**Kick-off: 1.1 kW three-phase cage induction motor with feet and face flange**

Builders of small pumps, blowers and gearboxes on 60 Hz supplies want one stock motor that bolts to a baseplate or hangs from the machine's face. We plan 20,000 a year.

**Duty**
- 1.1 kW continuously in 40 °C air, at 3,300 rpm or more at full load, in either direction.
- 230 V and 460 V, changed over by the installer with ordinary tools. Starter and overload protection are outside the motor.
- A stalled machine must not damage shaft or key before the protection trips.
- 500 N radial pull at the middle of the shaft end. The driven machine carries its own thrust.
- 20,000 hours on the bearings without regreasing.
- IP55. A 12 mm test finger must reach neither fan nor live parts.

**Fixed interfaces (IEC frame 80)**
- Feet: axis 80 +0/-0.5 mm high; 10 mm holes on 125 x 100 mm, the first 50 mm behind the shaft shoulder.
- Face: 120 mm across, spigot 80 x 3 mm, four M6 threads on a 100 mm circle at 45 degrees, in line with the shaft shoulder.
- Shaft end: 19 j6 x 40 mm, 6 mm key, M6 centre thread.
- Cable entry: M20 x 1.5.

**Room**
- At most 260 mm behind the flange face, and 230 mm above the base with the terminals on top.
- At most 13 kg, so that one fitter can lift it.
- Customers want the terminals on top, left or right, and the cable from different directions.

**Cost**
- Factory cost under 75 dollars.

**Shop**
We have presses, coil winding, general machining, welding, painting and assembly. Suppliers cover forging, sheet metal, plastics, rubber, plating, sintering, extrusion, and iron and light-alloy castings. The foundries pour ordinary casting alloys only, not pure metals.

# The design

**What the shaft has to carry**

On 60 Hz only two poles give more than 3,300 rpm: the field turns at 3,600, and four poles would halve that. At an estimated 3,440 rpm, 1.1 kW is 1,100 / 360 rad/s = 3.05 N m. The motor can pull harder before it stalls. I estimate 13 N m and size shaft, key and fits for that.

The 500 N pull acts 20 mm in front of the shoulder. With bearing centres at 21 and 177 mm behind it, the front bearing carries 500 x 197 / 156 = 631 N.

**A core that fits between base and length limit**

The stator core is 120 mm outside, 67 mm in the bore and 90 mm long. A slimmer 100 mm core has a bore of about 56 mm, and needs 90 x (67/56)² = 129 mm for the same torque. That puts the cowl's end 275 mm behind the flange, over the 260 allowed. A fatter core takes room from the fins, whose tips already stand only 7.3 mm above the base.

Eighteen slots give each phase three per pole. The teeth are 4.2 mm wide. At 0.56 T in the gap they carry 0.56 x 11.7 / (4.2 x 0.95) = 1.64 T, which is about as far as I want to push this steel. Each slot takes 104 wires of 0.71 mm. At 1.97 A that is 5.0 A/mm².

Core sheets are stamped from 0.5 mm M400-50A. The rotor's sheets come out of the middle of the stator's, so the rotor needs no steel of its own. The cost aim decides this.

**Getting 230 W out**

Estimated loss is 230 W. A smooth shell of 126 x 150 mm has 0.059 m², and at 30 W/m²K it would run 130 K above the air. At 40 °C that is beyond class F insulation before the coils add their own rise. Fins bring the surface to about 0.17 m² and the rise to about 45 K.

Iron is the usual alternative to aluminium. Shell and fins hold about 0.31 dm³, so iron adds 1.4 kg there, and more in the bosses and pedestal, to a motor of about 11.7 kg. That breaks the 13 kg limit. The housing is therefore die-cast A380 with a 3 mm wall. Twenty thousand a year pays for a die with four slides, one for each side. All fins of a side stand parallel to their slide, with 1.5 degrees of draft.

A straight-bladed polypropylene fan blows alike in both directions. Curved blades would favour one. A drawn steel cowl turns the air forward along the fins.

**Holding the stator in a metal that grows more**

The core is 0.16 mm larger than its 120 mm seat, and the housing is shrunk over it. At 90 °C aluminium outgrows steel by 10 x 10⁻⁶ x 120 x 70 = 0.08 mm, so half the grip remains. At 20 °C the shell sees at most 0.16/120 x 71,000 = 95 MPa, against roughly 160 at yield.

The bore steps from 121 to 120 to 119 mm. The core passes the front register and stops on the rear step.

**A cage from ordinary alloy**

Pure aluminium would conduct better, but our foundries don't pour it. Brazed copper bars would mean 320,000 bars a year to fit. I use A356 at 40 % IACS, gravity cast into the rotor core, with large sections: sixteen bars of 66 mm² and end rings of about 200 mm². Estimated slip is 160 rpm, well inside the 300 allowed.

The bars are skewed by one stator slot. Bore and outside of the core are ground after casting, in one holding, to leave a 0.3 mm air gap.

**One bearing fixed, one free**

The front bearing is a 6204, locked by a circlip in its shield and another on the shaft. The rear one is a 6303, which shares the 47 x 14 mm outside, so both pockets are bored to one size. With both at 90 °C, the housing outgrows the shaft by about 0.1 mm between the bearings. The rear outer ring slides, and a wave washer keeps about 90 N on it.

Each shield is die cast, and its register and bearing pocket are turned in one chucking. Register and pocket each have 0.005 mm of play a side, 3 % of the air gap together.

The shaft is C45, turned and ground. Its worst notch is the front circlip's groove, 19 mm across: 500 N x 34 mm / 673 mm³ = 25 MPa before the notch effect. A notch factor of 3 makes that 75, against about 250 that C45 endures in rotating bending. At 13 N m the key's flank, inside its chamfer, sees 1,700 N on 65 mm², or 26 MPa.

**Terminals on three sides from one casting**

Cast-on feet would need a housing for each terminal position. Instead two separate die-cast feet screw to bosses under the housing, and the same threads are repeated on both sides.

The terminal box has a square screw pattern and an opening alike on all four sides, so it turns in quarter steps without disturbing the board. The gland goes through the wall. On the lid, whose top is at 203 mm, its 27 mm would use up the 230 before the cable had bent.

Nine leads end on six brass studs. For 460 V leads 4 and 7, 5 and 8, and 6 and 9 share studs. For 230 V leads 7, 8 and 9 go over to 1, 2 and 3, and 5 and 6 join 4. A spanner does it, and there are no links to lose.

**Keeping water and fingers out**

Lip seals with dust lips close both shaft exits. The box's gasket is squeezed from 4 to 3.2 mm by four metal feet, and the lid's from 2 to 1.6 by corner pads, so the screws can't crush them. The feet are bare metal and bond the box to the housing.

The cowl's openings are 7 mm square. The rear shield's rim stands 2 mm further out than the housing's end. That leaves an air outlet between cowl and rim 9.2 mm wide, or 9.4 with the cowl pushed to one side.

**What we buy**

Bearings, seals, circlips, wave washer, key, gland, rivets and all screws are catalogue parts.

**Order of assembly**

1. Line, wind, wedge, lace and varnish the stator, then shrink the housing over it and draw the leads up through the pedestal.
2. Screw on the feet.
3. Cast the cage, grind the rotor core, shrink it on the shaft and balance.
4. Fit the front bearing in its shield, press both onto the shaft, add the shaft circlip through the open seal bore, then the rear bearing.
5. Slide the rotor in, bolt both shields, and press in the seals.
6. Fit fan, cowl and key, then box, board, leads and lid.

**Check against the brief**

- 1.1 kW at 3,300 rpm in 40 °C air: to be tested; estimate 3,440 rpm.
- Either direction, 230 and 460 V: met.
- Stall: met at the estimated 13 N m, with 26 MPa on the key against about 340 at yield. The 15.5 mm of shaft beside the keyway sees 13,000 / 731 mm³ = 18 MPa of shear, against about 195.
- 500 N for 20,000 hours: bearing fatigue life is (12,700/631)³ million turns, about 39,500 hours. Grease life is to be tested, and first worked out from the maker's curves at the bearings' measured temperature.
- IP55: to be tested.
- Test finger: met, with 12 - 9.4 = 2.6 mm to spare at the outlet. Live parts lie behind the shields and the closed box. A rim level with the housing would leave only 0.6 mm, and a slight dent in the cowl would then let a finger reach the fan. A cowl bent out by more than 2.6 mm must still be replaced. The wider rim takes about a sixth of the outlet's area, so the 1.1 kW test has to be run with it.
- Feet, face, shaft end, cable entry: met with the feet below, where the axis is 79.8 mm high. With the feet on a side, the height is to be tested.
- Length 236 mm, height 206 mm, mass about 11.7 kg: met.
- Terminals on three sides, cable from different directions: met.
- Cost: not costed, so the 75 dollars aren't shown. Parts and shop hours must be added up before release. Rotor sheets from the stator's waste, the ordinary cage alloy and the single housing casting serve it.

These weak spots stay open:
- The casting-alloy cage costs efficiency. I estimate about 83 %, under the 84.0 that IE3 asks at 60 Hz and United States rules demand. The buyer has yet to say where the motor will be sold; for such markets core, winding or cage must change.
- Only the lower foot seats are milled. The side ones stay as cast, so axis height there needs checking. If it falls outside 79.5 to 80 mm, the side bosses need stock and milling too.
- With the feet on a side, one cowl screw must move to the spare hole, as it would stand below the soles. On one of the two sides the nameplate then faces the base, and the second plate that this calls for isn't in the model yet.

design.py (build123d, millimetres) builds the pieces and their assembly, and ends with product, the parts list, where each made piece names the folder of its shop programs. Its other words: bodies: what moves as one, the first standing still; joins: how the copies of a body hold; joints: a tree, each at 0 in the pose drawn; order: each copy with the way it comes from, and how far; show: about six seconds of the product at work; in_place: wound, tied or threaded where it sits; yearly: how many are made in a year; spec: the ratings, loads, sizes and flows of such a product; harnesses: wires and cables with their ends, holds and runs, cut to length. Part 1 of 2:

FILE: design.py
"""Three-phase cage motor, IEC frame 80, feet and face flange (B34): 1.1 kW, two poles, 230/460 V, IP55.

The axis runs along x; the shaft's shoulder and the flange face lie at x = 0.
Round pieces are built about their own z, which points to the fan.
"""
from math import cos, radians, sin, sqrt, tan

from build123d import *


# Mounting faces to IEC 60072: 80 B3 feet, 80 B14 flange, keyed shaft 19 (DIN 6885)
AXIS_H = 79.8  # 80 +0/-0.5
FOOT_ACROSS, FOOT_ALONG, FOOT_FIRST, FOOT_HOLE = 125, 100, 50, 10
FLANGE_R, SPIGOT_R, SPIGOT_H, FLANGE_HOLES_R, FLANGE_TAP = 60, 40, 3, 50, 12
END_D, END_L, END_TAP = 19, 40, 20
KEY_W, KEY_L, KEYWAY_W, KEYWAY_DEEP, KEY_POSE = 6, 30, 5.98, 3.5, 30

# Castings and holes
DRAFT, STOCK = 1.5, 0.5
SLOPE = tan(radians(DRAFT))
PITCH = {4: 0.7, 5: 0.8, 6: 1}
CLEAR = {4: 4.5, 5: 5.8, 6: 6.6}
PLAY = 0.005  # a side, off the shields' registers: H7/j6

# Housing
HOUSING_FRONT, HOUSING_L = 26, 150
HOUSING_X, HOUSING_REAR = HOUSING_FRONT + HOUSING_L / 2, HOUSING_FRONT + HOUSING_L
SHELL_R, BAND_R, BAND_L, BAND_RAMP = 63, 66, 9.5, 3
FRONT_BORE_R, SEAT_R, REAR_BORE_R, REGISTER_H = 60.5, 60, 59.5, 4
FIN_PITCH, FIN_T, FIN_L, FIN_TIP, SHORT_FIN_TIP = 8.7, 1.8, 141, 72.5, 58
LUG_W, LUG_L, LUG_TOP, LUG_TAP, BOLT_R = 14.5, 17, 76.5, 12.7, 70
FOOT_X = FOOT_FIRST + FOOT_ALONG / 2
BOSS_PITCH, BOSS_W, BOSS_FACE, BOSS_EDGE, BOSS_INNER, BOSS_HOLE, BOSS_TAP = 42, 17.5, 61, 52, 35, 44, 12
BOSS_XS = [FOOT_X - HOUSING_X + side * BOSS_PITCH / 2 for side in (-1, 1)]
EARTH_PAD_W, EARTH_PAD_TAP, SLIT_W = 16.5, 12.5, 2.2
EARTH_PAD_X = BOSS_XS[0] - (BOSS_W + EARTH_PAD_W) / 2
BOX_X, PEDESTAL_W, PEDESTAL_TOP, PEDESTAL_WALL = 71.5, 63, 75.5, 3.5
BOX_SCREWS, PEDESTAL_TAP, POST_R = 47, 11, 4.5
WINDOW_X, WINDOW_L, WINDOW_W = -22.5, 9, 34  # the leads' way up, from the middle of the box
PLATE_L, PLATE_H, PLATE_T, RIVETS_L, RIVETS_H, RIVET_D, RIVET_L = 63, 41, 0.5, 57, 4 * FIN_PITCH, 2, 5

# Feet
FOOT_L, FOOT_T, FOOT_IN, FOOT_OUT, RELIEF_L, RELIEF_H = 125, 9, 45, 78.5, 62, 1.5
SADDLE_L, SADDLE_IN, SADDLE_SEAT, SADDLE_TOP, SADDLE_FLOOR, FOOT_WALL = 70, 33.5, AXIS_H - BOSS_FACE, 27, 6, 3
SEAT_EDGE, SADDLE_LIP, GUSSET_L, GUSSET_T = BOSS_EDGE + 0.3, BOSS_EDGE + 1, 17, 3

# Shields, bearings (ISO 15), seals (DIN 3760) and circlips (DIN 471, DIN 472)
EAR_T, RIM_T, RECESS_R, RECESS_FLOOR = 12.5, 4, 36, 6
REAR_RIM_R = BAND_R + 2  # keeps fingers out of the air's way between shield and cowl
BEARING_R, BEARING_W, HUB_R, WEB_T, SEAL_W = 23.5, 14, 28, 3.5, 7
FRONT_JOURNAL, FRONT_BEARING, FRONT_SEAL, FRONT_SEAL_R, FRONT_HUB_END = 20, 14, 4.5, 17.5, 34
REAR_JOURNAL, REAR_BEARING, REAR_SEAL, REAR_SEAL_R, REAR_HUB_END = 17, -6, 12, 15, -8  # from the rear joint
POCKET_R, TIGHT = BEARING_R + 0.005, 0.01  # pockets H6, journals k5
SEAL_LEAD, SEAL_SHOULDER, CHUCK_R = 1, 2.5, 49
FRONT_NOSE, REAR_NOSE = FRONT_SEAL - SEAL_LEAD, REAR_SEAL + SEAL_W + SEAL_LEAD
BORE_GROOVE_R, BORE_GROOVE_W, WAVE_H = 24.75, 1.85, 2.2  # the wave washer stands 3.9 high when free
WAVE_FLOOR = REAR_BEARING + BEARING_W + WAVE_H

# Stator and rotor
CORE_L, CORE_R, STATOR_BORE_R, AIR_GAP = 90, SEAT_R + 0.08, 33.5, 0.3
CORE_FRONT, CORE_REAR = HOUSING_X - CORE_L / 2, HOUSING_X + CORE_L / 2
SLOTS, TOOTH_W, SLOT_MOUTH, SLOT_LIP, SLOT_CENTRE = 18, 4.2, 2.4, 34.5, 42.3
SLOT_R = SLOT_CENTRE * sin(radians(180 / SLOTS)) - TOOTH_W / 2
LINER_T, CUFF, WEDGE_T, WEDGE_R, WEDGE_END, SEPARATOR_R = 0.25, 3, 0.3, 4.4, 39.8, 41.4
TURNS_GAP, TURNS_L, TURNS_IN, TURNS_R = 5, 22, 40, 55
PAPER_R, PAPER_W, PAPER_H, TAPE_W, TAPE_T = 44.5, 44, 20, 2.5, 0.3
SLEEVE_D, SLEEVE_L, LEAD_TURN = 3, 14, 3.9
BARS, SKEW, ROTOR_R = 16, 360 / SLOTS, STATOR_BORE_R - AIR_GAP
RING_T, RING_IN, RING_OUT, WAFTER_H, PEG_H, WEIGHT_T = 13, 17, 32.7, 6, 5, 0.8
RING_R, ROTOR_BORE, ROTOR_STOCK = (RING_IN + RING_OUT) / 2, 24, 0.15

# Shaft and fan
COLLAR_D, CORE_SEAT_D, REAR_SHOULDER_D, FAN_SEAT_D, FAN_FLAT = 26, ROTOR_BORE + 0.04, 22.6, 15, 6.5
FAN_X, FAN_HUB_L, FAN_R, FAN_H, FAN_T, BLADES = 199, 20, 63, 22, 2.5, 9
SHAFT_REAR, FAN_TIGHT = FAN_X + FAN_HUB_L + 4, 0.09
GROOVES = [(19, FRONT_BEARING - 1.3, 1.3), (14.3, FAN_X + FAN_HUB_L + 0.1, 1.1)]  # DIN 471 20 and 15: diameter, start, width

# Cowl
COWL_R, COWL_T, COWL_L, COWL_CREASE, COWL_END_R, COWL_ROUND = 78, 0.8, 60, 31, 74, 25
COWL_SCREW_Z, COWL_SCREW_TURN, COWL_TAP, COWL_SEAT_R = 7, 6, 8.5, COWL_R - COWL_T - 0.2
MESH, MESH_PITCH, GRILLE_R = 7, 9, 52

# Terminal box
BASE_GASKET_T, LID_GASKET_T, SQUEEZE = 4, 2, 0.2
STOP_R, STOP_H = 4, BASE_GASKET_T * (1 - SQUEEZE)  # four feet set the gasket's squeeze, and bond the box to the housing by bare faces
BOX_Z = AXIS_H + PEDESTAL_TOP + STOP_H
BOX_W, BOX_H, BOX_FOOT, BOX_CHAMFER, BOX_WALL, BOX_CORNER = 79, 39.5, 62, 6.5, 3, 44.5
BOX_OPENING, SPOT_D, EARTH_X, EARTH_Z, EARTH_TAP = BOX_SCREWS + 2 * STOP_R, 8.5, -31.5, 16, 9.7
LID_W, LID_SKIRT, LID_LAND, LID_TOP, LID_SCREWS, LID_TAP = 83, 1.5, 3.5, 5, 71, 9.7
LIP_T, LIP_GAP = 1.7, 1.2
GLAND_D, GLAND_PITCH, GLAND_Y, GLAND_Z = 20, 1.5, 43, 24.5  # cable entry M20 x 1.5, EN 60423

# Terminal board
BOARD_L, BOARD_W, BOARD_T, BOARD_FOOT, BOARD_FLOOR, BARRIER_T, BARRIER_H, CHEEK_H = 52, 34, 7, 3, 3.5, 1.6, 22.5, 16.5
STUD_PITCH, STUD_SEAT, COLLAR_H, NOTCH_W, LUG_LEAN = 18, 5, 2, 7, 25
NUT_T, LUG_T, WASHER_T, SPRING_T = 3.2, 0.75, 0.5, 0.9

UP = (Align.CENTER, Align.CENTER, Align.MIN)
DOWN = (Align.CENTER, Align.CENTER, Align.MAX)


def outline(*corners):
    """A polygon; a third number at a corner is its radius."""
    with BuildSketch() as sketch:
        Polygon(*[corner[:2] for corner in corners], align=None)
        for u, v, *radius in corners:
            if radius:
                fillet(sketch.vertices().sort_by_distance((u, v, 0))[0], *radius)
    return sketch.sketch


def revolved(*corners):
    with BuildPart() as body:
        with BuildSketch(Plane.XZ):
            add(outline(*corners))
        revolve(axis=Axis.Z)
    return body.part


def octagon(half, diagonal, radius=3):
    with BuildSketch() as sketch:
        Rectangle(2 * half, 2 * half)
        Rectangle(2 * diagonal, 2 * diagonal, rotation=45, mode=Mode.INTERSECT)
        fillet(sketch.vertices(), radius)
    return sketch.sketch


def drafted(length, width, root, top, radius=0):
    """A block that stands from z = root to top, where it measures length x width."""
    grow = (top - root) * SLOPE
    with BuildPart() as block:
        with BuildSketch(Plane.XY.offset(root)) as base:
            Rectangle(length + 2 * grow, width + 2 * grow)
            if radius:
                fillet(base.vertices(), radius + grow)
        extrude(amount=top - root, taper=DRAFT)
    return block.part


def drilled(d, depth):
    return revolved((0, 0), (d / 2, 0), (d / 2, -depth), (0, -depth - 0.3 * d))


def tapped(d, depth):
    """A blind thread, down from z = 0; the drill goes 1.6 pitches further."""
    core, floor = (d - PITCH[d]) / 2, depth + 1.6 * PITCH[d]
    return revolved((0, 0), (d / 2, 0), (d / 2, -depth), (core, -depth), (core, -floor), (0, -floor - 0.6 * core))


def pin(d, depth=13.5):
    """The die's pin that cores a hole for a thread, down from z = 0."""
    r = (d - PITCH[d]) / 2 - 0.05
    return revolved((0, STOCK), (r, STOCK), (r - depth * SLOPE, -depth), (0, -depth))


def at(places, shape):
    return [place * shape for place in places]


def square(size, z=0):
    return [Pos(u * size / 2, v * size / 2, z) for u in (-1, 1) for v in (-1, 1)]


def circle_of(count, radius, z=0, start=0):
    return [Rot(0, 0, start + k * 360 / count) * Pos(radius, 0, z) for k in range(count)]


# The mouths of the holes, each with z out of the metal
FLIP = Rot(180, 0, 0)
PEDESTAL = Pos(BOX_X - HOUSING_X, 0, 0)
ENDS = [Rot(0, turn, 0) * Pos(0, 0, HOUSING_L / 2) for turn in (-90, 90)]
LUG_HOLES = [end * place for end in ENDS for place in circle_of(4, BOLT_R)]
FOOT_SEATS = [FLIP * Pos(x, side * BOSS_HOLE, BOSS_FACE) for x in BOSS_XS for side in (-1, 1)]
SPARE_SEATS = [Rot(turn, 0, 0) * seat for turn in (90, -90) for seat in FOOT_SEATS]
EARTH_PAD = Rot(90, 0, 0) * Pos(EARTH_PAD_X, BOSS_HOLE, BOSS_FACE - 1)
RIVET_HOLES = [Rot(90, 0, 0) * Pos(u * RIVETS_L / 2, v * RIVETS_H / 2, FIN_TIP) for u in (-1, 1) for v in (-1, 1)]
POSTS = [Pos(side * STUD_PITCH / 2, 0, 0) for side in (-1, 1)]
PEDESTAL_HOLES = [PEDESTAL * Pos(0, 0, PEDESTAL_TOP) * place for place in square(BOX_SCREWS) + POSTS]
FLANGE_HOLES = [place * FLIP for place in circle_of(4, FLANGE_HOLES_R, start=45)]
# The hole that faces the base stays empty: its screw changes place when the feet go to a side
COWL_HOLES = [place * Rot(0, 90, 0) for place in circle_of(4, COWL_SEAT_R, COWL_SCREW_Z, COWL_SCREW_TURN)]
EARTH_POST = Pos(EARTH_X, 0, EARTH_Z)
GLAND = Pos(0, GLAND_Y, GLAND_Z) * Rot(-90, 0, 0)


def fin(tip):
    with BuildPart() as blade:
        add(drafted(FIN_L, FIN_T, 45, tip))
        fillet(blade.edges().filter_by(Axis.Y).group_by(Axis.Z)[-1], 2.5)
        fillet(blade.edges().filter_by(Axis.X).group_by(Axis.Z)[-1], 0.6)
    return blade.part


def finned_shell():
    with BuildPart() as side:
        with GridLocations(0, FIN_PITCH, 1, 8):
            add(fin(FIN_TIP))
        with GridLocations(0, 9 * FIN_PITCH, 1, 2):
            add(fin(SHORT_FIN_TIP))
    with BuildPart() as shell:
        Cylinder(SHELL_R, HOUSING_L, rotation=(0, 90, 0))
        add(at([Rot(turn, 0, 0) for turn in range(0, 360, 90)], side.part))
        skin = shell.faces().sort_by(SortBy.AREA)[-1]
        fillet([edge for wire in skin.inner_wires() for edge in wire.edges()], 0.8)
    return shell.part


def half_boss(x, side, width, face):
    """What one slide of the die forms of a corner boss: it ends at the diagonal, where the next slide begins."""
    with BuildPart() as boss:
        with Locations((x, side * (BOSS_INNER + BOSS_EDGE) / 2)):
            add(drafted(width, BOSS_EDGE - BOSS_INNER, 30, face, 1))
        split(bisect_by=Plane((0, 0, 0), z_dir=(0, -side, 1)))
    return boss.part


def quarter(boss_face):
    """Lugs and bosses of one side of the housing, standing toward +z."""
    with BuildPart() as lug:
        add(drafted(2 * LUG_L, LUG_W, SEAT_R, LUG_TOP))
        fillet(lug.edges().group_by(Axis.Z)[-1] + lug.edges().group_by(Axis.Z)[1], 2)
        split(bisect_by=Plane.YZ.offset(STOCK), keep=Keep.BOTTOM)
    with BuildPart() as side:
        with PolarLocations(HOUSING_L / 2, 2):
            add(lug.part)
        add([half_boss(x, hand, BOSS_W, boss_face) for x in BOSS_XS for hand in (-1, 1)])
    return side.part


def housing_cores():
    """The room inside the casting: two cones, which meet at the stator's shoulder."""
    end, shoulder = HOUSING_L / 2 + STOCK, CORE_L / 2
    return [Rot(0, 90, 0) * revolved((0, z), (r, z), (REAR_BORE_R - 0.6, shoulder), (0, shoulder)) for r, z in ((SEAT_R, -end), (REAR_BORE_R - 0.3, end))]


def cross(width, land):
    """A square opening, less a land round each of the box's screws"""
    with BuildSketch() as opening:
        Rectangle(width, width)
        with Locations(*square(BOX_SCREWS + 2 * land)):
            RectangleRounded(4 * land, 4 * land, land, mode=Mode.SUBTRACT)
        fillet([corner for corner in opening.vertices() if max(abs(corner.X), abs(corner.Y)) > width / 2 - 0.1], 1.5)
    return opening.sketch


def boss_cores():
    """Slits core the top bosses, open to the rear so that rain runs out, and the seam between earth pad and boss"""
    with BuildPart() as slits:
        with Locations(*[Pos(x + 4, side * BOSS_HOLE, BOSS_FACE + 1) * FLIP for x in BOSS_XS for side in (-1, 1)]):
            add(drafted(BOSS_W, SLIT_W, 0, 14.5, 0.6))
        with Locations(Rot(90, 0, 0) * Pos(BOSS_XS[0] - BOSS_W / 2, BOSS_HOLE - 3.5, BOSS_FACE + 1) * FLIP):
            add(drafted(SLIT_W, 13, 0, 14.5, 0.6))
        Cylinder(SHELL_R, HOUSING_L, rotation=(0, 90, 0), mode=Mode.SUBTRACT)
    return slits.part


def housing_casting():
    bands = at(ENDS, revolved((0, STOCK), (BAND_R, STOCK), (BAND_R, -BAND_L), (SHELL_R - BAND_RAMP, -BAND_L - 2 * BAND_RAMP), (0, -BAND_L - 2 * BAND_RAMP)))
    with BuildPart() as earth_pad:
        add(half_boss(EARTH_PAD_X, 1, EARTH_PAD_W, BOSS_FACE - 1), rotation=(90, 0, 0))
        add(half_boss(EARTH_PAD_X, -1, EARTH_PAD_W, BOSS_FACE - 1))
        split(bisect_by=Plane((0, -BOSS_FACE, BOSS_EDGE - 0.5), z_dir=(0, SLOPE, -1)))
    with BuildPart() as well:
        with BuildSketch(Plane.XY.offset(PEDESTAL_TOP + STOCK)):
            add(cross(PEDESTAL_W - 2 * PEDESTAL_WALL, STOP_R))
        extrude(amount=-25, taper=DRAFT)
        with Locations((0, 0, PEDESTAL_TOP + STOCK)), Locations(*POSTS):
            Cone(POST_R + 25 * SLOPE, POST_R, 25, align=DOWN, mode=Mode.SUBTRACT)
        Cylinder(SHELL_R, HOUSING_L, rotation=(0, 90, 0), mode=Mode.SUBTRACT)
        with Locations(Pos(WINDOW_X, 0, PEDESTAL_TOP + 50) * FLIP):
            add(drafted(WINDOW_L, WINDOW_W, 55, 75, 3))
    sides = [*at([Rot(turn, 0, 0) for turn in (0, 90, -90)], quarter(BOSS_FACE)), FLIP * quarter(BOSS_FACE + STOCK)]
    pads = [PEDESTAL * drafted(PEDESTAL_W, PEDESTAL_W, 50, PEDESTAL_TOP + STOCK, 3), earth_pad.part, *at(RIVET_HOLES, drafted(5, FIN_PITCH, -15, 0))]
    marks = [*at(SPARE_SEATS, Torus(6.6, 0.8)), EARTH_PAD * Box(EARTH_PAD_W - 5, EARTH_PAD_W - 3, 1)]
    pins = [*at(LUG_HOLES + FOOT_SEATS + SPARE_SEATS, pin(6)), EARTH_PAD * pin(5), *at(PEDESTAL_HOLES[:4], pin(4)), *at(PEDESTAL_HOLES[4:], pin(4, 9))]
    with BuildPart() as casting:
        add([finned_shell(), *bands, *sides, *pads])
        add([*housing_cores(), PEDESTAL * well.part, boss_cores(), *marks, *pins], mode=Mode.SUBTRACT)
    return casting.part


# Turned contours, as (radius, z) in the way that the tool runs
HOUSING_BORE = [(FRONT_BORE_R + 0.5, -HOUSING_L / 2), (FRONT_BORE_R, 0.5 - HOUSING_L / 2), (FRONT_BORE_R, -CORE_L / 2 - 2), (SEAT_R, -CORE_L / 2),
                (SEAT_R, CORE_L / 2), (REAR_BORE_R, CORE_L / 2), (REAR_BORE_R, HOUSING_L / 2)]
FLANGE_REGISTER = [(FRONT_BORE_R - PLAY - 0.5, HOUSING_FRONT + REGISTER_H), (FRONT_BORE_R - PLAY, HOUSING_FRONT + REGISTER_H - 0.5),
                   (FRONT_BORE_R - PLAY, HOUSING_FRONT), (80, HOUSING_FRONT)]
FLANGE_BORE = [(BEARING_R + 0.5, FRONT_HUB_END), (POCKET_R, FRONT_HUB_END - 0.5), (POCKET_R, FRONT_BEARING), (FRONT_SEAL_R, FRONT_BEARING)]
FLANGE_FACE = [(SPIGOT_R - 0.5, -SPIGOT_H), (SPIGOT_R, 0.5 - SPIGOT_H), (SPIGOT_R, 0), (FLANGE_R - 1, 0), (FLANGE_R + 0.5, 1.5)]
REAR_REGISTER = [(REAR_BORE_R - PLAY - 0.5, -REGISTER_H), (REAR_BORE_R - PLAY, 0.5 - REGISTER_H), (REAR_BORE_R - PLAY, 0),
                 (COWL_SEAT_R, 0), (COWL_SEAT_R, EAR_T + 1)]
REAR_BORE = [(BEARING_R + 0.5, REAR_HUB_END), (POCKET_R, REAR_HUB_END + 0.5), (POCKET_R, WAVE_FLOOR), (REAR_SEAL_R - SEAL_SHOULDER, WAVE_FLOOR)]
CHUCK_RING = [(CHUCK_R - 0.5, REAR_NOSE), (CHUCK_R, REAR_NOSE - 0.5), (CHUCK_R, REAR_NOSE - 5.5), (CHUCK_R + 2, REAR_NOSE - 5.5)]


def seal_seat(r, mouth, way):
    """A 20 degree lead-in, the bore, and the shoulder that the seal is pressed against."""
    floor = mouth + way * (SEAL_LEAD + SEAL_W)
    return [(r + SEAL_LEAD * tan(radians(20)), mouth), (r, mouth + way * SEAL_LEAD), (r, floor), (r - SEAL_SHOULDER, floor)]


def cored_seat(r, mouth, way, inside):
    """That seat as cast, from the inner end of its throat outward."""
    floor = mouth + way * (SEAL_LEAD + SEAL_W - STOCK)
    return [(r - SEAL_SHOULDER, inside), (r - SEAL_SHOULDER, floor), (r - 0.7, floor), (r - 0.3, mouth)]


FRONT_SEAT, REAR_SEAT = (FRONT_SEAL_R, FRONT_NOSE, 1), (REAR_SEAL_R, REAR_NOSE, -1)


def bored(contour):
    return revolved((0, contour[0][1]), *contour, (0, contour[-1][1]))


def skimmed(contour, toward):
    """The stock outside a turned contour, on the side where the tool comes from."""
    (r, z), last = contour[0], contour[-1][1]
    return revolved((r - 10, z + 2 * toward), (r - 10, z), *contour, (90, last), (90, z + 2 * toward))


def make_housing():
    turned = [Rot(0, 90, 0) * bored(HOUSING_BORE), *at(ENDS, Cylinder(90, 1, align=UP))]
    milled = [PEDESTAL * Pos(0, 0, PEDESTAL_TOP) * Box(PEDESTAL_W + 1, PEDESTAL_W + 1, 1, align=UP), *at(FOOT_SEATS, Box(BOSS_W + 2, BOSS_W + 2, 1, align=UP))]
    holes = [*at(LUG_HOLES, tapped(6, LUG_TAP)), *at(FOOT_SEATS + SPARE_SEATS, tapped(6, BOSS_TAP)), EARTH_PAD * tapped(5, EARTH_PAD_TAP),
             *at(PEDESTAL_HOLES, tapped(4, PEDESTAL_TAP)), *at(RIVET_HOLES, drilled(RIVET_D, RIVET_L + 1))]
    with BuildPart() as housing:
        add(housing_casting())
        add(turned + milled, mode=Mode.SUBTRACT)
        add(holes, mode=Mode.SUBTRACT)
    return housing.part


def foot_pocket():
    """The saddle is hollow below, with a rib between its screws"""
    lip, wall, under = SADDLE_LIP, FOOT_WALL, SADDLE_SEAT - SADDLE_FLOOR
    with BuildPart() as pocket:
        with BuildSketch(Plane.YZ):
            add(outline((SADDLE_IN + wall, -1), (FOOT_OUT - wall, -1), (FOOT_OUT - wall - 0.5, FOOT_T - 2.5, 2), (BOSS_FACE, SADDLE_TOP - wall, 1),
                        (lip + wall + 0.5, SADDLE_TOP - wall, 1), (lip + wall, under, 1.5), (SADDLE_IN + wall + 0.5, under, 1)))
        extrude(amount=SADDLE_L / 2, both=True)
        add(drafted(SADDLE_L - 2 * wall - 2, 200, -1, SADDLE_TOP), mode=Mode.INTERSECT)
        add(drafted(wall - 0.5, 200, -SADDLE_TOP, 1), rotation=(180, 0, 0), mode=Mode.SUBTRACT)
    return pocket.part


def foot_casting():
    """The foot on the +y side, its middle at x = 0. The saddle's lip stands beside the housing's bosses."""
    with BuildPart() as gussets:
        with BuildSketch(Plane.XZ):
            add(outline((-SADDLE_L / 2 - GUSSET_L, FOOT_T - 1), (SADDLE_L / 2 + GUSSET_L, FOOT_T - 1), (SADDLE_L / 2 - 1, SADDLE_SEAT - 1), (1 - SADDLE_L / 2, SADDLE_SEAT - 1)))
        extrude(amount=-FOOT_OUT)
        add(drafted(FOOT_L, GUSSET_T, 0, SADDLE_SEAT).moved(Pos(0, FOOT_IN + GUSSET_T - 0.5, 0)), mode=Mode.INTERSECT)
    with BuildPart() as saddle:
        with BuildSketch(Plane.YZ):
            add(outline((SADDLE_IN, -STOCK), (FOOT_OUT - 1, -STOCK), (FOOT_OUT - 1.3, FOOT_T - 0.5), (BOSS_FACE + 2, SADDLE_TOP, 1.5), (SADDLE_LIP + 0.3, SADDLE_TOP, 1),
                        (SADDLE_LIP, SADDLE_SEAT + STOCK, 0.8), (SADDLE_IN + 0.5, SADDLE_SEAT + STOCK, 1)))
        extrude(amount=SADDLE_L, both=True)
        add(drafted(SADDLE_L - 1.5, 200, -STOCK, SADDLE_TOP + 1), mode=Mode.INTERSECT)
    with BuildPart() as foot:
        with BuildSketch(Plane.XY.offset(-STOCK)):
            with Locations((0, (FOOT_IN + FOOT_OUT) / 2)):
                RectangleRounded(FOOT_L, FOOT_OUT - FOOT_IN, 2)
        extrude(amount=FOOT_T + STOCK, taper=DRAFT)
        fillet(foot.edges().group_by(Axis.Z)[-1], 0.6)
        add([saddle.part, gussets.part])
        add(foot_pocket(), mode=Mode.SUBTRACT)
        with Locations(*[(side * FOOT_ALONG / 2, FOOT_ACROSS / 2, FOOT_T) for side in (-1, 1)]):
            Cone(FOOT_HOLE / 2 - 0.7, FOOT_HOLE / 2 - 0.3, FOOT_T + STOCK, align=DOWN, mode=Mode.SUBTRACT)
    return foot.part


def make_foot():
    with BuildPart() as foot:
        add(foot_casting())
        Box(200, 200, 2, align=DOWN, mode=Mode.SUBTRACT)
        Box(RELIEF_L, 200, RELIEF_H, align=UP, mode=Mode.SUBTRACT)
        with Locations((0, 0, SADDLE_SEAT)):
            Box(200, 2 * SEAT_EDGE, 2, align=UP, mode=Mode.SUBTRACT)
        for pitch, y, d in ((FOOT_ALONG, FOOT_ACROSS / 2, FOOT_HOLE), (BOSS_PITCH, BOSS_HOLE, CLEAR[6])):
            with Locations((-pitch / 2, y), (pitch / 2, y)):
                Hole(d / 2)
    return foot.part


def ear_hole():
    """Cast to size for an M6 bolt, down from the joint face."""
    return revolved((0, STOCK), (3.8, STOCK), (3.4, -EAR_T), (0, -EAR_T))


def flange_shield_casting():
    joint, register = HOUSING_FRONT + STOCK, FRONT_BORE_R + STOCK
    with BuildPart() as shield:
        add(revolved(*cored_seat(*FRONT_SEAT, FRONT_BEARING - STOCK), (FRONT_SEAL_R + 3.5, FRONT_NOSE), (FRONT_SEAL_R + 5, RECESS_FLOOR), (RECESS_R - 2.3, RECESS_FLOOR, 1),
                     (RECESS_R - 2, 2.5), (RECESS_R - 0.3, 2.5), (RECESS_R, -SPIGOT_H - STOCK), (SPIGOT_R + 0.4, -SPIGOT_H - STOCK), (SPIGOT_R + 0.6, -STOCK),
                     (FLANGE_R - 0.1, -STOCK), (FLANGE_R, RIM_T, 2), (SHELL_R - 0.3, RIM_T + 4, 5), (SHELL_R, HOUSING_FRONT - RIM_T, 0.8),
                     (BAND_R - 0.1, HOUSING_FRONT - RIM_T, 0.8), (BAND_R, joint), (register, joint), (register - 0.1, joint + REGISTER_H),
                     (register - 3, joint + REGISTER_H), (register - 3.5, RIM_T + 6, 5), (register - 5, RIM_T, 1.5), (SPIGOT_R, RIM_T, 1.5),
                     (RECESS_R + 1.5, RECESS_FLOOR + WEB_T, 2), (HUB_R + 0.5, RECESS_FLOOR + WEB_T, 1.5), (HUB_R, FRONT_HUB_END, 1),
                     (BEARING_R - 0.3, FRONT_HUB_END), (BEARING_R - 0.7, FRONT_BEARING + STOCK), (FRONT_SEAL_R + 2, FRONT_BEARING + STOCK), (FRONT_SEAL_R + 1, FRONT_BEARING - STOCK)))
        with Locations(*[place * FLIP for place in circle_of(4, LUG_TOP - 8, joint)]):
            add(drafted(15.3, LUG_W - 0.7, 0, EAR_T + STOCK, 2))
        with Locations(*circle_of(4, FLANGE_HOLES_R, FLANGE_TAP + 5, 45)):  # bosses behind the flange's threads, tied to the wall
            Cone(6.3, 5.9, FLANGE_TAP + 2, align=DOWN)
            add(drafted(6, 4, -FLANGE_TAP - 2, 0).moved(Pos(6, 0, 0)))
        with Locations(*circle_of(4, RECESS_R + 1, start=45)):  # ribs from them to the hub
            add([drafted(21, 2.5, RECESS_FLOOR + 1, FLANGE_TAP + 4), drafted(10, 2.5, RIM_T - 1, FLANGE_TAP + 4).moved(Pos(5.5, 0, 0))])
        add([*at(FLANGE_HOLES, pin(6)), *at(circle_of(4, BOLT_R, HOUSING_FRONT), ear_hole())], mode=Mode.SUBTRACT)
    return shield.part


def make_flange_shield():
    with BuildPart() as shield:
        add(flange_shield_casting())
        add([bored(FLANGE_BORE), bored(seal_seat(*FRONT_SEAT)), skimmed(FLANGE_REGISTER, 1), skimmed(FLANGE_FACE, -1)], mode=Mode.SUBTRACT)
        with Locations((0, 0, FRONT_BEARING + BEARING_W)):
            Cylinder(BORE_GROOVE_R, BORE_GROOVE_W, align=UP, mode=Mode.SUBTRACT)
        with Locations(*FLANGE_HOLES):
            add(tapped(6, FLANGE_TAP), mode=Mode.SUBTRACT)
    return shield.part


def rear_shield_casting():
    """It lies under the cowl. Each ear is widened to one side for a cowl screw, and a ring on the back is for the chuck"""
    register, back = REAR_BORE_R + STOCK, WAVE_FLOOR + WEB_T + 0.3
    with BuildPart() as shield:
        with PolarLocations(BOLT_R, 4):
            add(drafted(24, LUG_W + 5, -STOCK, EAR_T, 1).moved(Pos(0, 3, 0)))
        add(revolved((register, -STOCK), (COWL_SEAT_R + 0.7, -STOCK), (COWL_SEAT_R + 0.4, EAR_T), (register - 1, EAR_T)), mode=Mode.INTERSECT)
        add(revolved(*cored_seat(*REAR_SEAT, WAVE_FLOOR - STOCK), (REAR_SEAL_R + 3.5, REAR_NOSE, 1), (REAR_SEAL_R + 3.8, back, 1),
                     (CHUCK_R - 3.3, back, 1), (CHUCK_R - 3, REAR_NOSE, 1), (CHUCK_R + 0.4, REAR_NOSE), (CHUCK_R + 0.6, back, 1), (register + 0.5, back, 1.4), (register + 1, RIM_T, 1),
                     (REAR_RIM_R - 0.1, RIM_T, 1), (REAR_RIM_R, -STOCK), (register, -STOCK), (register - 0.1, -REGISTER_H - STOCK), (register - 3, -REGISTER_H - STOCK),
                     (register - 3.5, back - WEB_T, 2), (HUB_R + 0.5, back - WEB_T, 1.5), (HUB_R, REAR_HUB_END, 1), (BEARING_R - 0.3, REAR_HUB_END),
                     (BEARING_R - 0.7, WAVE_FLOOR - STOCK)))
        with Locations(*[place * FLIP for place in circle_of(8, (HUB_R + REAR_BORE_R) / 2 - 1.5)]):
            add(drafted(31, 2.5, 1 - back, -4))
        with Locations(*[place * FLIP for place in circle_of(4, BOLT_R)]):
            add([ear_hole(), drafted(3, LUG_W - 1, -EAR_T, -RIM_T, 1).moved(Pos(-7.4, -3, 0))], mode=Mode.SUBTRACT)
    return shield.part


def make_rear_shield():
    with BuildPart() as shield:
        add(rear_shield_casting())
        add([bored(REAR_BORE), bored(seal_seat(*REAR_SEAT)), skimmed(REAR_REGISTER, -1), skimmed(CHUCK_RING, 1)], mode=Mode.SUBTRACT)
        with Locations(*COWL_HOLES):
            add(tapped(5, COWL_TAP), mode=Mode.SUBTRACT)
    return shield.part


def flank(inset, r):
    """Half the width of a slot at radius r, less inset."""
    lean = radians(180 / SLOTS)
    return (SLOT_R - inset) / cos(lean) - (SLOT_CENTRE - r) * tan(lean)


def slot(inset, start):
    """A stator slot along +x, from start to its round bottom, between teeth of even width."""
    r, lean = SLOT_R - inset, radians(180 / SLOTS)
    near, touch = flank(inset, start), SLOT_CENTRE - r * sin(lean)
    with BuildSketch() as sketch:
        with BuildLine():
            Polyline((touch, r * cos(lean)), (start, near), (start, -near), (touch, -r * cos(lean)))
            ThreePointArc((touch, -r * cos(lean)), (SLOT_CENTRE + r, 0), (touch, r * cos(lean)))
        make_face()
    return sketch.sketch


def make_stator_core(stock=0):
    with BuildPart() as core:
        with BuildSketch():
            Circle(CORE_R + stock)
            Circle(STATOR_BORE_R, mode=Mode.SUBTRACT)
            with PolarLocations(0, SLOTS):
                add(slot(0, SLOT_LIP), mode=Mode.SUBTRACT)
            with PolarLocations(SLOT_LIP, SLOTS):
                Rectangle(4, SLOT_MOUTH, mode=Mode.SUBTRACT)
        extrude(amount=CORE_L / 2, both=True)
    return core.part


def make_slot_liner():
    with BuildPart() as liner:
        with BuildSketch():
            add(slot(0, SLOT_LIP + 0.1))
            add(slot(LINER_T, SLOT_LIP), mode=Mode.SUBTRACT)
        extrude(amount=CORE_L / 2 + CUFF, both=True)
    return liner.part


def cap(inset, end):
    """A round nose behind the slot's mouth, and two legs along the liner as far as radius end; less inset."""
    half = flank(LINER_T + inset, end)
    return outline((end, half), (end - half / tan(radians(180 / SLOTS)), 0, WEDGE_R - inset), (end, -half))


def make_slot_wedge():
    """Its legs lap the liner: the way from the wire to the iron is over 5 long."""
    with BuildPart() as wedge:
        with BuildSketch():
            add(cap(0, WEDGE_END))
            add(cap(WEDGE_T, SEPARATOR_R), mode=Mode.SUBTRACT)
        extrude(amount=CORE_L / 2 + CUFF, both=True)
    return wedge.part


def make_paper(width, length):
    """A separator between a slot's layers, or a phase paper between two coil groups' end turns. The coils bow them"""
    with BuildPart() as paper:
        Box(width, length, LINER_T, align=UP)
    return paper.part


SEPARATOR = 2 * flank(LINER_T, SEPARATOR_R - LINER_T), CORE_L + 2 * CUFF
TURNS_NEAR, TURNS_FAR = CORE_L / 2 + TURNS_GAP, CORE_L / 2 + TURNS_GAP + TURNS_L
END_TURNS = [(TURNS_IN, TURNS_NEAR, 1), (TURNS_R, TURNS_NEAR, 2), (TURNS_R, TURNS_FAR, 7), (TURNS_IN, TURNS_FAR, 7)]
HEADS = [Rot(turn, 0, 0) for turn in (180, 0)]
PAPERS = [head * place * Location(Plane.YZ) for head in HEADS for place in circle_of(6, PAPER_R, TURNS_FAR - PAPER_H / 2 - 0.5)]
# The nine leads' joints lie side by side at the top of the drive end, and the star point beside them
SLEEVES = [HEADS[0] * Rot(0, 0, 180 + turn) * Pos(TURNS_R - SLEEVE_D / 2 + 0.1, 0, TURNS_NEAR + 4) for turn in [*[k * LEAD_TURN for k in range(-4, 5)], 720 / SLOTS]]


def make_winding():
    """The room that the wire fills: two layers in each slot, and the end turns."""
    with BuildPart() as winding:
        with BuildSketch():
            with PolarLocations(0, SLOTS):
                add([cap(WEDGE_T, SEPARATOR_R - LINER_T), slot(LINER_T, SEPARATOR_R)])
        extrude(amount=TURNS_NEAR + 1, both=True)
        add(at(HEADS, revolved(*END_TURNS)))
        add(at(PAPERS, make_paper(PAPER_W, PAPER_H + 2).moved(Pos(0, 1, 0))), mode=Mode.SUBTRACT)
        with Locations(*SLEEVES):
            Cylinder(SLEEVE_D / 2, SLEEVE_L, align=UP, mode=Mode.SUBTRACT)
    return winding.part


def rotor_bars():
    """Pear-shaped bars in closed slots, skewed by one stator slot"""
    with BuildSketch() as pear:
        with BuildLine():
            head = ThreePointArc((28.8, -3.35), (ROTOR_R - 0.9, 0), (28.8, 3.35))
            heel = ThreePointArc((19.8, 1.6), (18.5, 0), (19.8, -1.6))
            Line(head @ 1, heel @ 0)
            Line(heel @ 1, head @ 0)
        make_face()
    bar = Solid.extrude_linear_with_rotation(pear.face(), (0, 0, 0), (0, 0, CORE_L), SKEW)
    return [bar.moved(place) for place in circle_of(BARS, 0, -CORE_L / 2)]


def make_rotor_core(stock=0):
    with BuildPart() as core:
        Cylinder(ROTOR_R + stock, CORE_L)
        Cylinder(ROTOR_BORE / 2 - stock, CORE_L, mode=Mode.SUBTRACT)
        add(rotor_bars(), mode=Mode.SUBTRACT)
    return core.part


PEGS = [head * place for head in HEADS for place in circle_of(8, RING_R, CORE_L / 2 + RING_T, 22.5)]
WEIGHTED = PEGS[::8]  # a peg at each end, wherever the balancing machine finds the rotor light


def cage_casting():
    """Bars and rings are sized for A356, 40 % IACS: 6.5 ohm referred, 3,440 rpm at full load. The pegs take balance washers"""
    with BuildPart() as ring:
        add(revolved((RING_IN, 0), (RING_OUT, 0), (RING_OUT - 0.2, RING_T, 0.8), (RING_IN + 0.4, RING_T, 0.8)))
        with Locations(*circle_of(8, RING_R, RING_T)):
            add(drafted(11, 3, 0, WAFTER_H))
    with BuildPart() as cage:
        add(rotor_bars())
        add(at(HEADS, ring.part.moved(Pos(0, 0, CORE_L / 2))))
        with Locations(*PEGS):
            Cone(2, 1.8, PEG_H, align=UP)
    return cage.part


def make_cage():
    with BuildPart() as cage:
        add(cage_casting())
        with Locations(*WEIGHTED), Locations((0, 0, WEIGHT_T)):
            Cylinder(3, PEG_H, align=UP, mode=Mode.SUBTRACT)
            Cylinder(2.75, 2, align=UP)  # the peg, peened over its washer
    return cage.part


# The shaft's steps from each end inward: diameter, where it begins, lead-in chamfer
FRONT_STEPS = [(END_D, -END_L, 1), (FRONT_JOURNAL + TIGHT, 0, 0.1), (COLLAR_D, FRONT_BEARING + BEARING_W, 0.5)]
REAR_STEPS = [(FAN_SEAT_D, SHAFT_REAR, 1), (REAR_JOURNAL + TIGHT, FAN_X, 0.4), (REAR_SHOULDER_D, HOUSING_REAR + REAR_BEARING, 0.2),
              (CORE_SEAT_D, CORE_REAR + 1, 0.4), (COLLAR_D, CORE_FRONT, 0.2)]


def stepped(steps, way):
    """The contour of those steps, running along z in that way."""
    contour = []
    for d, z, lead in steps:
        contour += [(r, z) for r, _ in contour[-1:]] + [(d / 2 - lead, z), (d / 2, z + way * lead)]
    return contour


def make_shaft():
    with BuildPart() as shaft:
        add(revolved((0, -END_L), *stepped(FRONT_STEPS, 1), *reversed(stepped(REAR_STEPS, -1)), (0, SHAFT_REAR)))
        for d, z, width in GROOVES:
            add(revolved((d / 2, z), (d, z), (d, z + width), (d / 2, z + width)), mode=Mode.SUBTRACT)
        with BuildSketch(Plane.YZ.offset(END_D / 2 - KEYWAY_DEEP)):
            with Locations((0, -END_L / 2)):
                SlotOverall(KEY_L, KEYWAY_W, rotation=90)
        extrude(amount=KEY_W, mode=Mode.SUBTRACT)
        with Locations((FAN_FLAT + 2, 0, FAN_X)):
            Box(4, FAN_SEAT_D, 30, align=UP, mode=Mode.SUBTRACT)
        with Locations(Pos(0, 0, -END_L) * FLIP):  # centre hole DIN 332 DS M6
            add([tapped(6, END_TAP), revolved((0, 0), (4, 0), (0, -4 / tan(radians(30))))], mode=Mode.SUBTRACT)
        with Locations((0, 0, SHAFT_REAR)):
            add(revolved((0, 0), (2, 0), (0, -2 / tan(radians(30)))), mode=Mode.SUBTRACT)
    return shaft.part


def make_fan():
    """Straight blades blow alike in both directions. The bore is drafted from its waist, and tight on the shaft's knurl and flat from end to end"""
    hub = FAN_SEAT_D / 2 + FAN_T
    with BuildPart() as fan:
        with PolarLocations((FAN_R + hub) / 2 - 1, BLADES, 180 / BLADES):
            add(drafted(FAN_R - hub, 1.1, 1, FAN_H))
        add(revolved((0, 0), (FAN_R, 0), (FAN_R - 3, FAN_H, 4), (hub + 14, FAN_H), (hub, FAN_HUB_L - 4), (0, FAN_HUB_L - 4)), mode=Mode.INTERSECT)
        add(revolved((0, 0), (FAN_R, 0), (FAN_R - 0.1, FAN_T), (hub + 0.4, FAN_T, 1), (hub, FAN_HUB_L), (0, FAN_HUB_L)))
        with BuildSketch(Plane.XY.offset(FAN_HUB_L / 2)):
            Circle(FAN_SEAT_D / 2 - FAN_TIGHT)
            with Locations((FAN_FLAT + 2 - FAN_TIGHT, 0)):
                Rectangle(4, FAN_SEAT_D, mode=Mode.SUBTRACT)
        extrude(amount=FAN_HUB_L / 2, both=True, taper=-0.5, mode=Mode.SUBTRACT)
        Cone(FAN_SEAT_D / 2 + 0.1, FAN_FLAT - 0.5, 2, align=UP, mode=Mode.SUBTRACT)  # lead-in
    return fan.part


def cowl_form(inset):
    """All that lies inside the cowl's outer face, less inset."""
    half = [(COWL_R, -5), (COWL_R, COWL_CREASE - 1, 2.5), (COWL_R - 1.2, COWL_CREASE + 1, 2.5), (COWL_END_R, COWL_L, COWL_ROUND)]
    with BuildPart() as form:
        with BuildSketch(Plane.XZ):
            add(outline(*half, *[(-r, *rest) for r, *rest in reversed(half)]))
            if inset:
                offset(amount=-inset)
            Rectangle(COWL_R, COWL_L, align=(Align.MIN, Align.MIN), mode=Mode.INTERSECT)
        revolve(axis=Axis.Z)
    return form.part


GRILLE = [(u * MESH_PITCH, v * MESH_PITCH) for u in range(-6, 7) for v in range(-6, 7) if 12 < sqrt(u * u + v * v) * MESH_PITCH < GRILLE_R]


def make_cowl():
    with BuildPart() as cowl:
        add(cowl_form(0))
        add(cowl_form(COWL_T), mode=Mode.SUBTRACT)
        with BuildSketch(Plane.XY.offset(COWL_L)):
            with Locations(*GRILLE):
                RectangleRounded(MESH, MESH, 1)
        extrude(amount=-2, mode=Mode.SUBTRACT)
        with Locations(*COWL_HOLES):
            Cylinder(CLEAR[5] / 2, 6, mode=Mode.SUBTRACT)
    return cowl.part


def box_room():
    with BuildPart() as room:
        with BuildSketch(Plane.XY.offset(BOX_H)):
            add(octagon(BOX_W / 2 - BOX_WALL, BOX_CORNER))
        extrude(amount=BOX_CHAMFER + 1.5 - BOX_H, taper=1)
        knee = room.faces().sort_by(Axis.Z)[0]
        with BuildSketch(Plane.XY.offset(BOX_WALL)) as floor:
            add(octagon(BOX_FOOT / 2 - 0.3, BOX_CORNER - 2.5, 2))
        loft([knee, *floor.sketch.faces()], ruled=True)
        with Locations((EARTH_X - 2.3, 0)):
            add(drafted(12, 8, BOX_WALL, EARTH_Z + STOCK, 1.5), mode=Mode.SUBTRACT)
    return room.part


def box_pins():
    return at(square(LID_SCREWS, BOX_H), pin(4, 9))


def terminal_box_casting():
    """Its floor is open alike on all four sides, so that it goes on with the gland toward any of them"""
    with BuildPart() as box:
        with BuildSketch(Plane.XY.offset(BOX_H)):
            RectangleRounded(BOX_W, BOX_W, 3.5)
        extrude(amount=BOX_CHAMFER - BOX_H, taper=1)
        knee = box.faces().sort_by(Axis.Z)[0]
        with BuildSketch() as foot:
            RectangleRounded(BOX_FOOT, BOX_FOOT, 2)
        loft([knee, *foot.sketch.faces()], ruled=True)
        with Locations(GLAND):
            Cone(GLAND_D / 2 + 3.5, GLAND_D / 2 + 3, 6, align=DOWN)
        add(box_room(), mode=Mode.SUBTRACT)
        with Locations(*square(BOX_SCREWS)):
            Cone(STOP_R - 0.3, STOP_R, STOP_H + STOCK, align=DOWN)
        with Locations(*square(BOX_SCREWS, BOX_WALL)):
            Cone(CLEAR[4] / 2 + 0.25, CLEAR[4] / 2, BOX_WALL + STOP_H + STOCK, align=DOWN, mode=Mode.SUBTRACT)
        with Locations(GLAND):
            Cone(GLAND_D / 2 - 1.5, GLAND_D / 2 - 1.2, 8, align=DOWN, mode=Mode.SUBTRACT)
        extrude(cross(BOX_OPENING, STOP_R + 1), amount=BOX_WALL, mode=Mode.SUBTRACT)
        add(box_pins(), mode=Mode.SUBTRACT)
    return box.part


BOX_SEATS = square(BOX_SCREWS, BOX_WALL - STOCK)


def make_terminal_box():
    """The earth post, the screws' seats and the feet are cut to bare metal, which carries the protective earth"""
    with BuildPart() as box:
        add(terminal_box_casting())
        with Locations(EARTH_POST, *BOX_SEATS):
            Cylinder(SPOT_D / 2, 1, align=UP, mode=Mode.SUBTRACT)
        with Locations((0, 0, -STOP_H)):
            Box(BOX_W, BOX_W, 1, align=DOWN, mode=Mode.SUBTRACT)
        add([*at(square(LID_SCREWS, BOX_H), tapped(4, LID_TAP)), EARTH_POST * tapped(4, EARTH_TAP)], mode=Mode.SUBTRACT)
        with Locations(GLAND):
            Cylinder(GLAND_D / 2, 8, align=DOWN, mode=Mode.SUBTRACT)
    return box.part


GASKET_EDGES = [(BOX_W / 2, BOX_CORNER + 2.5, 5), (BOX_W / 2 - BOX_WALL - 0.1, BOX_CORNER - 0.6, 2)]


def make_lid():
    """z = 0 is the face of the corner pads, which stop on the box and so set the gasket's squeeze."""
    with BuildPart() as lid:
        with BuildSketch(Plane.XY.offset(-LID_SKIRT)):
            RectangleRounded(LID_W, LID_W, 5)
        extrude(amount=LID_SKIRT + LID_TOP, taper=DRAFT)
        fillet(lid.edges().group_by(Axis.Z)[-1], 1)
        with Locations(*square(LID_W, LID_LAND)):
            Cylinder(14, LID_TOP, align=UP, mode=Mode.SUBTRACT)
        with BuildSketch():
            RectangleRounded(BOX_W + 0.6, BOX_W + 0.6, 3.5)
        extrude(amount=-LID_SKIRT, mode=Mode.SUBTRACT)
        with BuildSketch():
            add(octagon(BOX_W / 2 + 0.3, BOX_CORNER + 2.7))
        extrude(amount=LID_GASKET_T * (1 - SQUEEZE), mode=Mode.SUBTRACT)
        lip = [size - LIP_GAP for size in GASKET_EDGES[1][:2]]  # the inner wall of the gasket's groove
        with BuildSketch(Plane.XY.offset(-STOCK)):
            add(octagon(*lip))
        extrude(amount=LID_TOP - 2)
        with BuildSketch(Plane.XY.offset(-STOCK)):
            add(octagon(*[size - LIP_T for size in lip], 1.5))
        extrude(amount=LID_TOP - 2, mode=Mode.SUBTRACT)
        with Locations(*square(LID_SCREWS)):
            Hole(CLEAR[4] / 2)
    return lid.part


def make_base_gasket():
    """A frame round the box's four feet, which keep it in place"""
    with BuildPart() as gasket:
        with BuildSketch():
            RectangleRounded(PEDESTAL_W, PEDESTAL_W, 3)
            RectangleRounded(BOX_OPENING, BOX_OPENING, 3, mode=Mode.SUBTRACT)
        extrude(amount=BASE_GASKET_T)
    return gasket.part


def make_lid_gasket():
    """It runs inside the lid's screws"""
    with BuildPart() as gasket:
        with BuildSketch():
            add(octagon(*GASKET_EDGES[0]))
            add(octagon(*GASKET_EDGES[1]), mode=Mode.SUBTRACT)
        extrude(amount=LID_GASKET_T)
    return gasket.part


# A bay for each phase. The row toward the gland takes the lines, the other the joints between a phase's halves; each stud's x is the way its lugs leave
STUDS = [Pos(bay * STUD_PITCH, row * STUD_PITCH / 2, 0) * Rot(0, 0, row * (90 + bay * LUG_LEAN)) for row in (1, -1) for bay in (-1, 0, 1)]


def make_terminal_board():
    """Barriers part the phases, notches keep the lugs from turning, and the two screws lie deep in tubes"""
    wall, deep = 2 * BARRIER_T + 1, CHEEK_H - BOARD_T
    with BuildPart() as board:
        add(drafted(BOARD_L, BOARD_W, 0, CHEEK_H, 1))
        with Locations(Pos(0, 0, CHEEK_H) * FLIP):
            add(drafted(BOARD_L - wall, BOARD_W - wall, 0, deep, 1), mode=Mode.SUBTRACT)
        with Locations(*STUDS), Locations(Pos(7.5, 0, CHEEK_H) * FLIP):
            add(drafted(7, NOTCH_W, 0, deep), mode=Mode.SUBTRACT)
        with Locations(*[(side * x, 0) for side in (-1, 1) for x in (STUD_PITCH / 2, BOARD_L / 2 - BARRIER_T / 2 - 0.3)]):
            add(drafted(BARRIER_T, BOARD_W - 1.5, BOARD_T, BARRIER_H, 0.5))
        with Locations(*POSTS):
            add(revolved((0, -BOARD_FOOT), (POST_R, -BOARD_FOOT), (POST_R + 0.1, 0), (6.4, 0), (6, BARRIER_H), (0, BARRIER_H)))
            add(bored([(CLEAR[4] / 2, -BOARD_FOOT), (CLEAR[4] / 2, BOARD_FLOOR), (4.3, BOARD_FLOOR), (4.6, BARRIER_H)]), mode=Mode.SUBTRACT)
        with BuildSketch():  # pockets that keep the studs' heads from turning
            with Locations(*STUDS):
                RegularPolygon(3.7, 6, major_radius=False)
        extrude(amount=STUD_SEAT, taper=1, mode=Mode.SUBTRACT)
        with Locations(*STUDS), Locations((0, 0, BOARD_T)):
            Cone(4.7, 4.4, COLLAR_H, align=UP)
            Cone(CLEAR[4] / 2 - 0.1, CLEAR[4] / 2, 2 * COLLAR_H, mode=Mode.SUBTRACT)
    return board.part


def make_nameplate():
    with BuildPart() as plate:
        with BuildSketch():
            RectangleRounded(PLATE_L, PLATE_H, 2.5)
            with GridLocations(RIVETS_L, RIVETS_H, 2, 2):
                Circle(RIVET_D / 2 + 0.15, mode=Mode.SUBTRACT)
        extrude(amount=PLATE_T)
    return plate.part


# Bought parts

def make_ring(bore, outside, width):
    with BuildPart() as ring:
        Cylinder(outside / 2, width, align=UP)
        Hole(bore / 2)
    return ring.part


def make_bearing(bore, shoulder):
    row = Pos(0, 0, BEARING_W / 2) * Torus((bore + 2 * BEARING_R) / 4, 3.9)
    raceway = Pos(0, 0, BEARING_W / 2) * Torus((bore + 2 * BEARING_R) / 4, 3.92)
    return make_ring(bore, shoulder, BEARING_W) - raceway, make_ring(shoulder + 0.6, 2 * BEARING_R, BEARING_W) + row


def hexagon(flats, height):
    with BuildPart() as head:
        with BuildSketch():
            RegularPolygon(flats / 2, 6, major_radius=False)
        extrude(amount=height)
        Cone(0.475 * flats + 1.7 * height, 0.475 * flats, height, align=UP, mode=Mode.INTERSECT)
    return head.part


def make_hex_bolt(d, length, flats, head):
    with BuildPart() as bolt:
        add(hexagon(flats, head))
        Cylinder(d / 2, length, align=DOWN)
    return bolt.part


def make_nut():
    with BuildPart() as nut:
        add(hexagon(7, NUT_T))
        Hole(2)
    return nut.part


def cross_recess(top):
    with BuildPart() as cross:
        Box(4.4, 1, 4)
        Box(1, 4.4, 4)
        Cone(0.5, 2.2, 2.2, align=DOWN, mode=Mode.INTERSECT)
    return cross.part.moved(Pos(0, 0, top))


def make_pan_screw(length):
    with BuildPart() as screw:
        add(revolved((0, -length), (2, -length), (2, 0), (4, 0), (4, 3.1, 1.9), (0, 3.1)))
        add(cross_recess(3.1), mode=Mode.SUBTRACT)
    return screw.part


def make_cowl_screw():
    with BuildPart() as screw:
        add(make_hex_bolt(5, 8, 8, 4.5))
        Cylinder(5.5, 1, align=UP)
        add(cross_recess(4.5), mode=Mode.SUBTRACT)
    return screw.part


def make_foot_screw():
    with BuildPart() as screw:
        add(revolved((0, -18), (3, -18), (3, 0), (5, 0), (5, 6, 0.6), (0, 6)))
        with BuildSketch(Plane.XY.offset(6)):
            RegularPolygon(2.5, 6, major_radius=False)
        extrude(amount=-3.3, mode=Mode.SUBTRACT)
    return screw.part


def make_rivet():
    with BuildPart() as rivet:
        add(revolved((0, -RIVET_L), (RIVET_D / 2, -RIVET_L), (RIVET_D / 2, 0), (2.2, 0), (2.2, 1.4, 1.3), (0, 1.4)))
    return rivet.part

def make_lock_washer(bore, outside, thickness):
    """Pressed flat."""
    with BuildPart() as washer:
        add(make_ring(bore, outside, thickness))
        with Locations(Location((outside / 2, 0, thickness / 2), (30, 0, 0))):
            Box(outside, 0.4, 6, mode=Mode.SUBTRACT)
    return washer.part


def make_lacing():
    """A stitch round the end turns at each tooth but the two under the leads, and the tape's run from one to the next, over the sleeves"""
    with BuildPart() as stitch:
        with BuildSketch(Plane.XZ):
            offset(outline(*END_TURNS), amount=TAPE_T)
            add(outline(*END_TURNS), mode=Mode.SUBTRACT)
        extrude(amount=TAPE_W / 2, both=True)
    with BuildPart() as tape:
        add(at(circle_of(SLOTS, 0, start=180 + 180 / SLOTS)[1:-1], stitch.part))
        add(make_ring(2 * TURNS_R, 2 * (TURNS_R + TAPE_T), TAPE_W).moved(Pos(0, 0, TURNS_NEAR + 8)))
    return tape.part


def make_key():
    with BuildPart() as key:
        with BuildSketch():
            SlotOverall(KEY_L, KEY_W)
        extrude(amount=KEY_W)
        chamfer(key.edges().group_by(Axis.Z)[0] + key.edges().group_by(Axis.Z)[-1], 0.3)
    return key.part


def make_seal(shaft, outside):
    """Type AS: a dust lip outside, the open side toward +z. The lips are drawn as they sit on the shaft."""
    r, big, w = shaft / 2, outside / 2, SEAL_W
    with BuildPart() as seal:
        add(revolved((big - 0.5, 0), (big, 0.7), (big, w - 0.7), (big - 0.5, w), (big - 2, w), (big - 2, 2), (r + 2.1, 2), (r + 2.5, w - 1),
                     (r + 1.6, w - 0.4), (r, w - 2), (r + 1.4, 2), (r, 0.6), (r, 0.2), (r + 1.5, 0)))
    return seal.part


def make_circlip(groove, free_edge, lug_edge, hole, thickness):
    """Sprung into its groove; the three radii are of the groove's floor, the ring's free edge and the lugs' tips."""
    with BuildPart() as clip:
        eye = (groove + lug_edge) / 2
        add(make_ring(*sorted((2 * groove, 2 * lug_edge)), thickness))
        with Locations((eye, 0)):
            Box(eye, 6 * hole, 5, mode=Mode.INTERSECT)
        add(make_ring(*sorted((2 * groove, 2 * free_edge)), thickness))
        with Locations((eye, 0)):
            Box(12, 2 * hole, 5, mode=Mode.SUBTRACT)
        with Locations(*[(sqrt(eye**2 - 4 * hole**2), side * 2 * hole) for side in (-1, 1)]):
            Hole(hole / 2)
    return clip.part


def make_wave_washer():
    rise = (WAVE_H - 0.6) / 2
    rims = [Edge.make_spline([(r * cos(radians(a)), r * sin(radians(a)), rise + rise * cos(radians(3 * a))) for a in range(0, 360, 10)], periodic=True) for r in (19.6, 23.3)]
    with BuildPart() as washer:
        extrude(Face.make_surface_from_curves(*rims), amount=0.6, dir=(0, 0, 1))
    return washer.part


def make_gland():
    """Body, sealing ring and dome nut as one solid."""
    with BuildPart() as gland:
        add(revolved((6.9, -8), (GLAND_D / 2, -8), (GLAND_D / 2, 0), (12.5, 0), (12.5, 1), (10.6, 1), (10.6, 8), (12, 8), (12, 27, 5), (0, 27), (0, 25), (6.9, 25)))
        add([hexagon(25, 5.5).moved(Pos(0, 0, 1)), hexagon(25, 10).moved(Pos(0, 0, 7.5))])
        Cylinder(6.9, 25, align=UP, mode=Mode.SUBTRACT)
    return gland.part
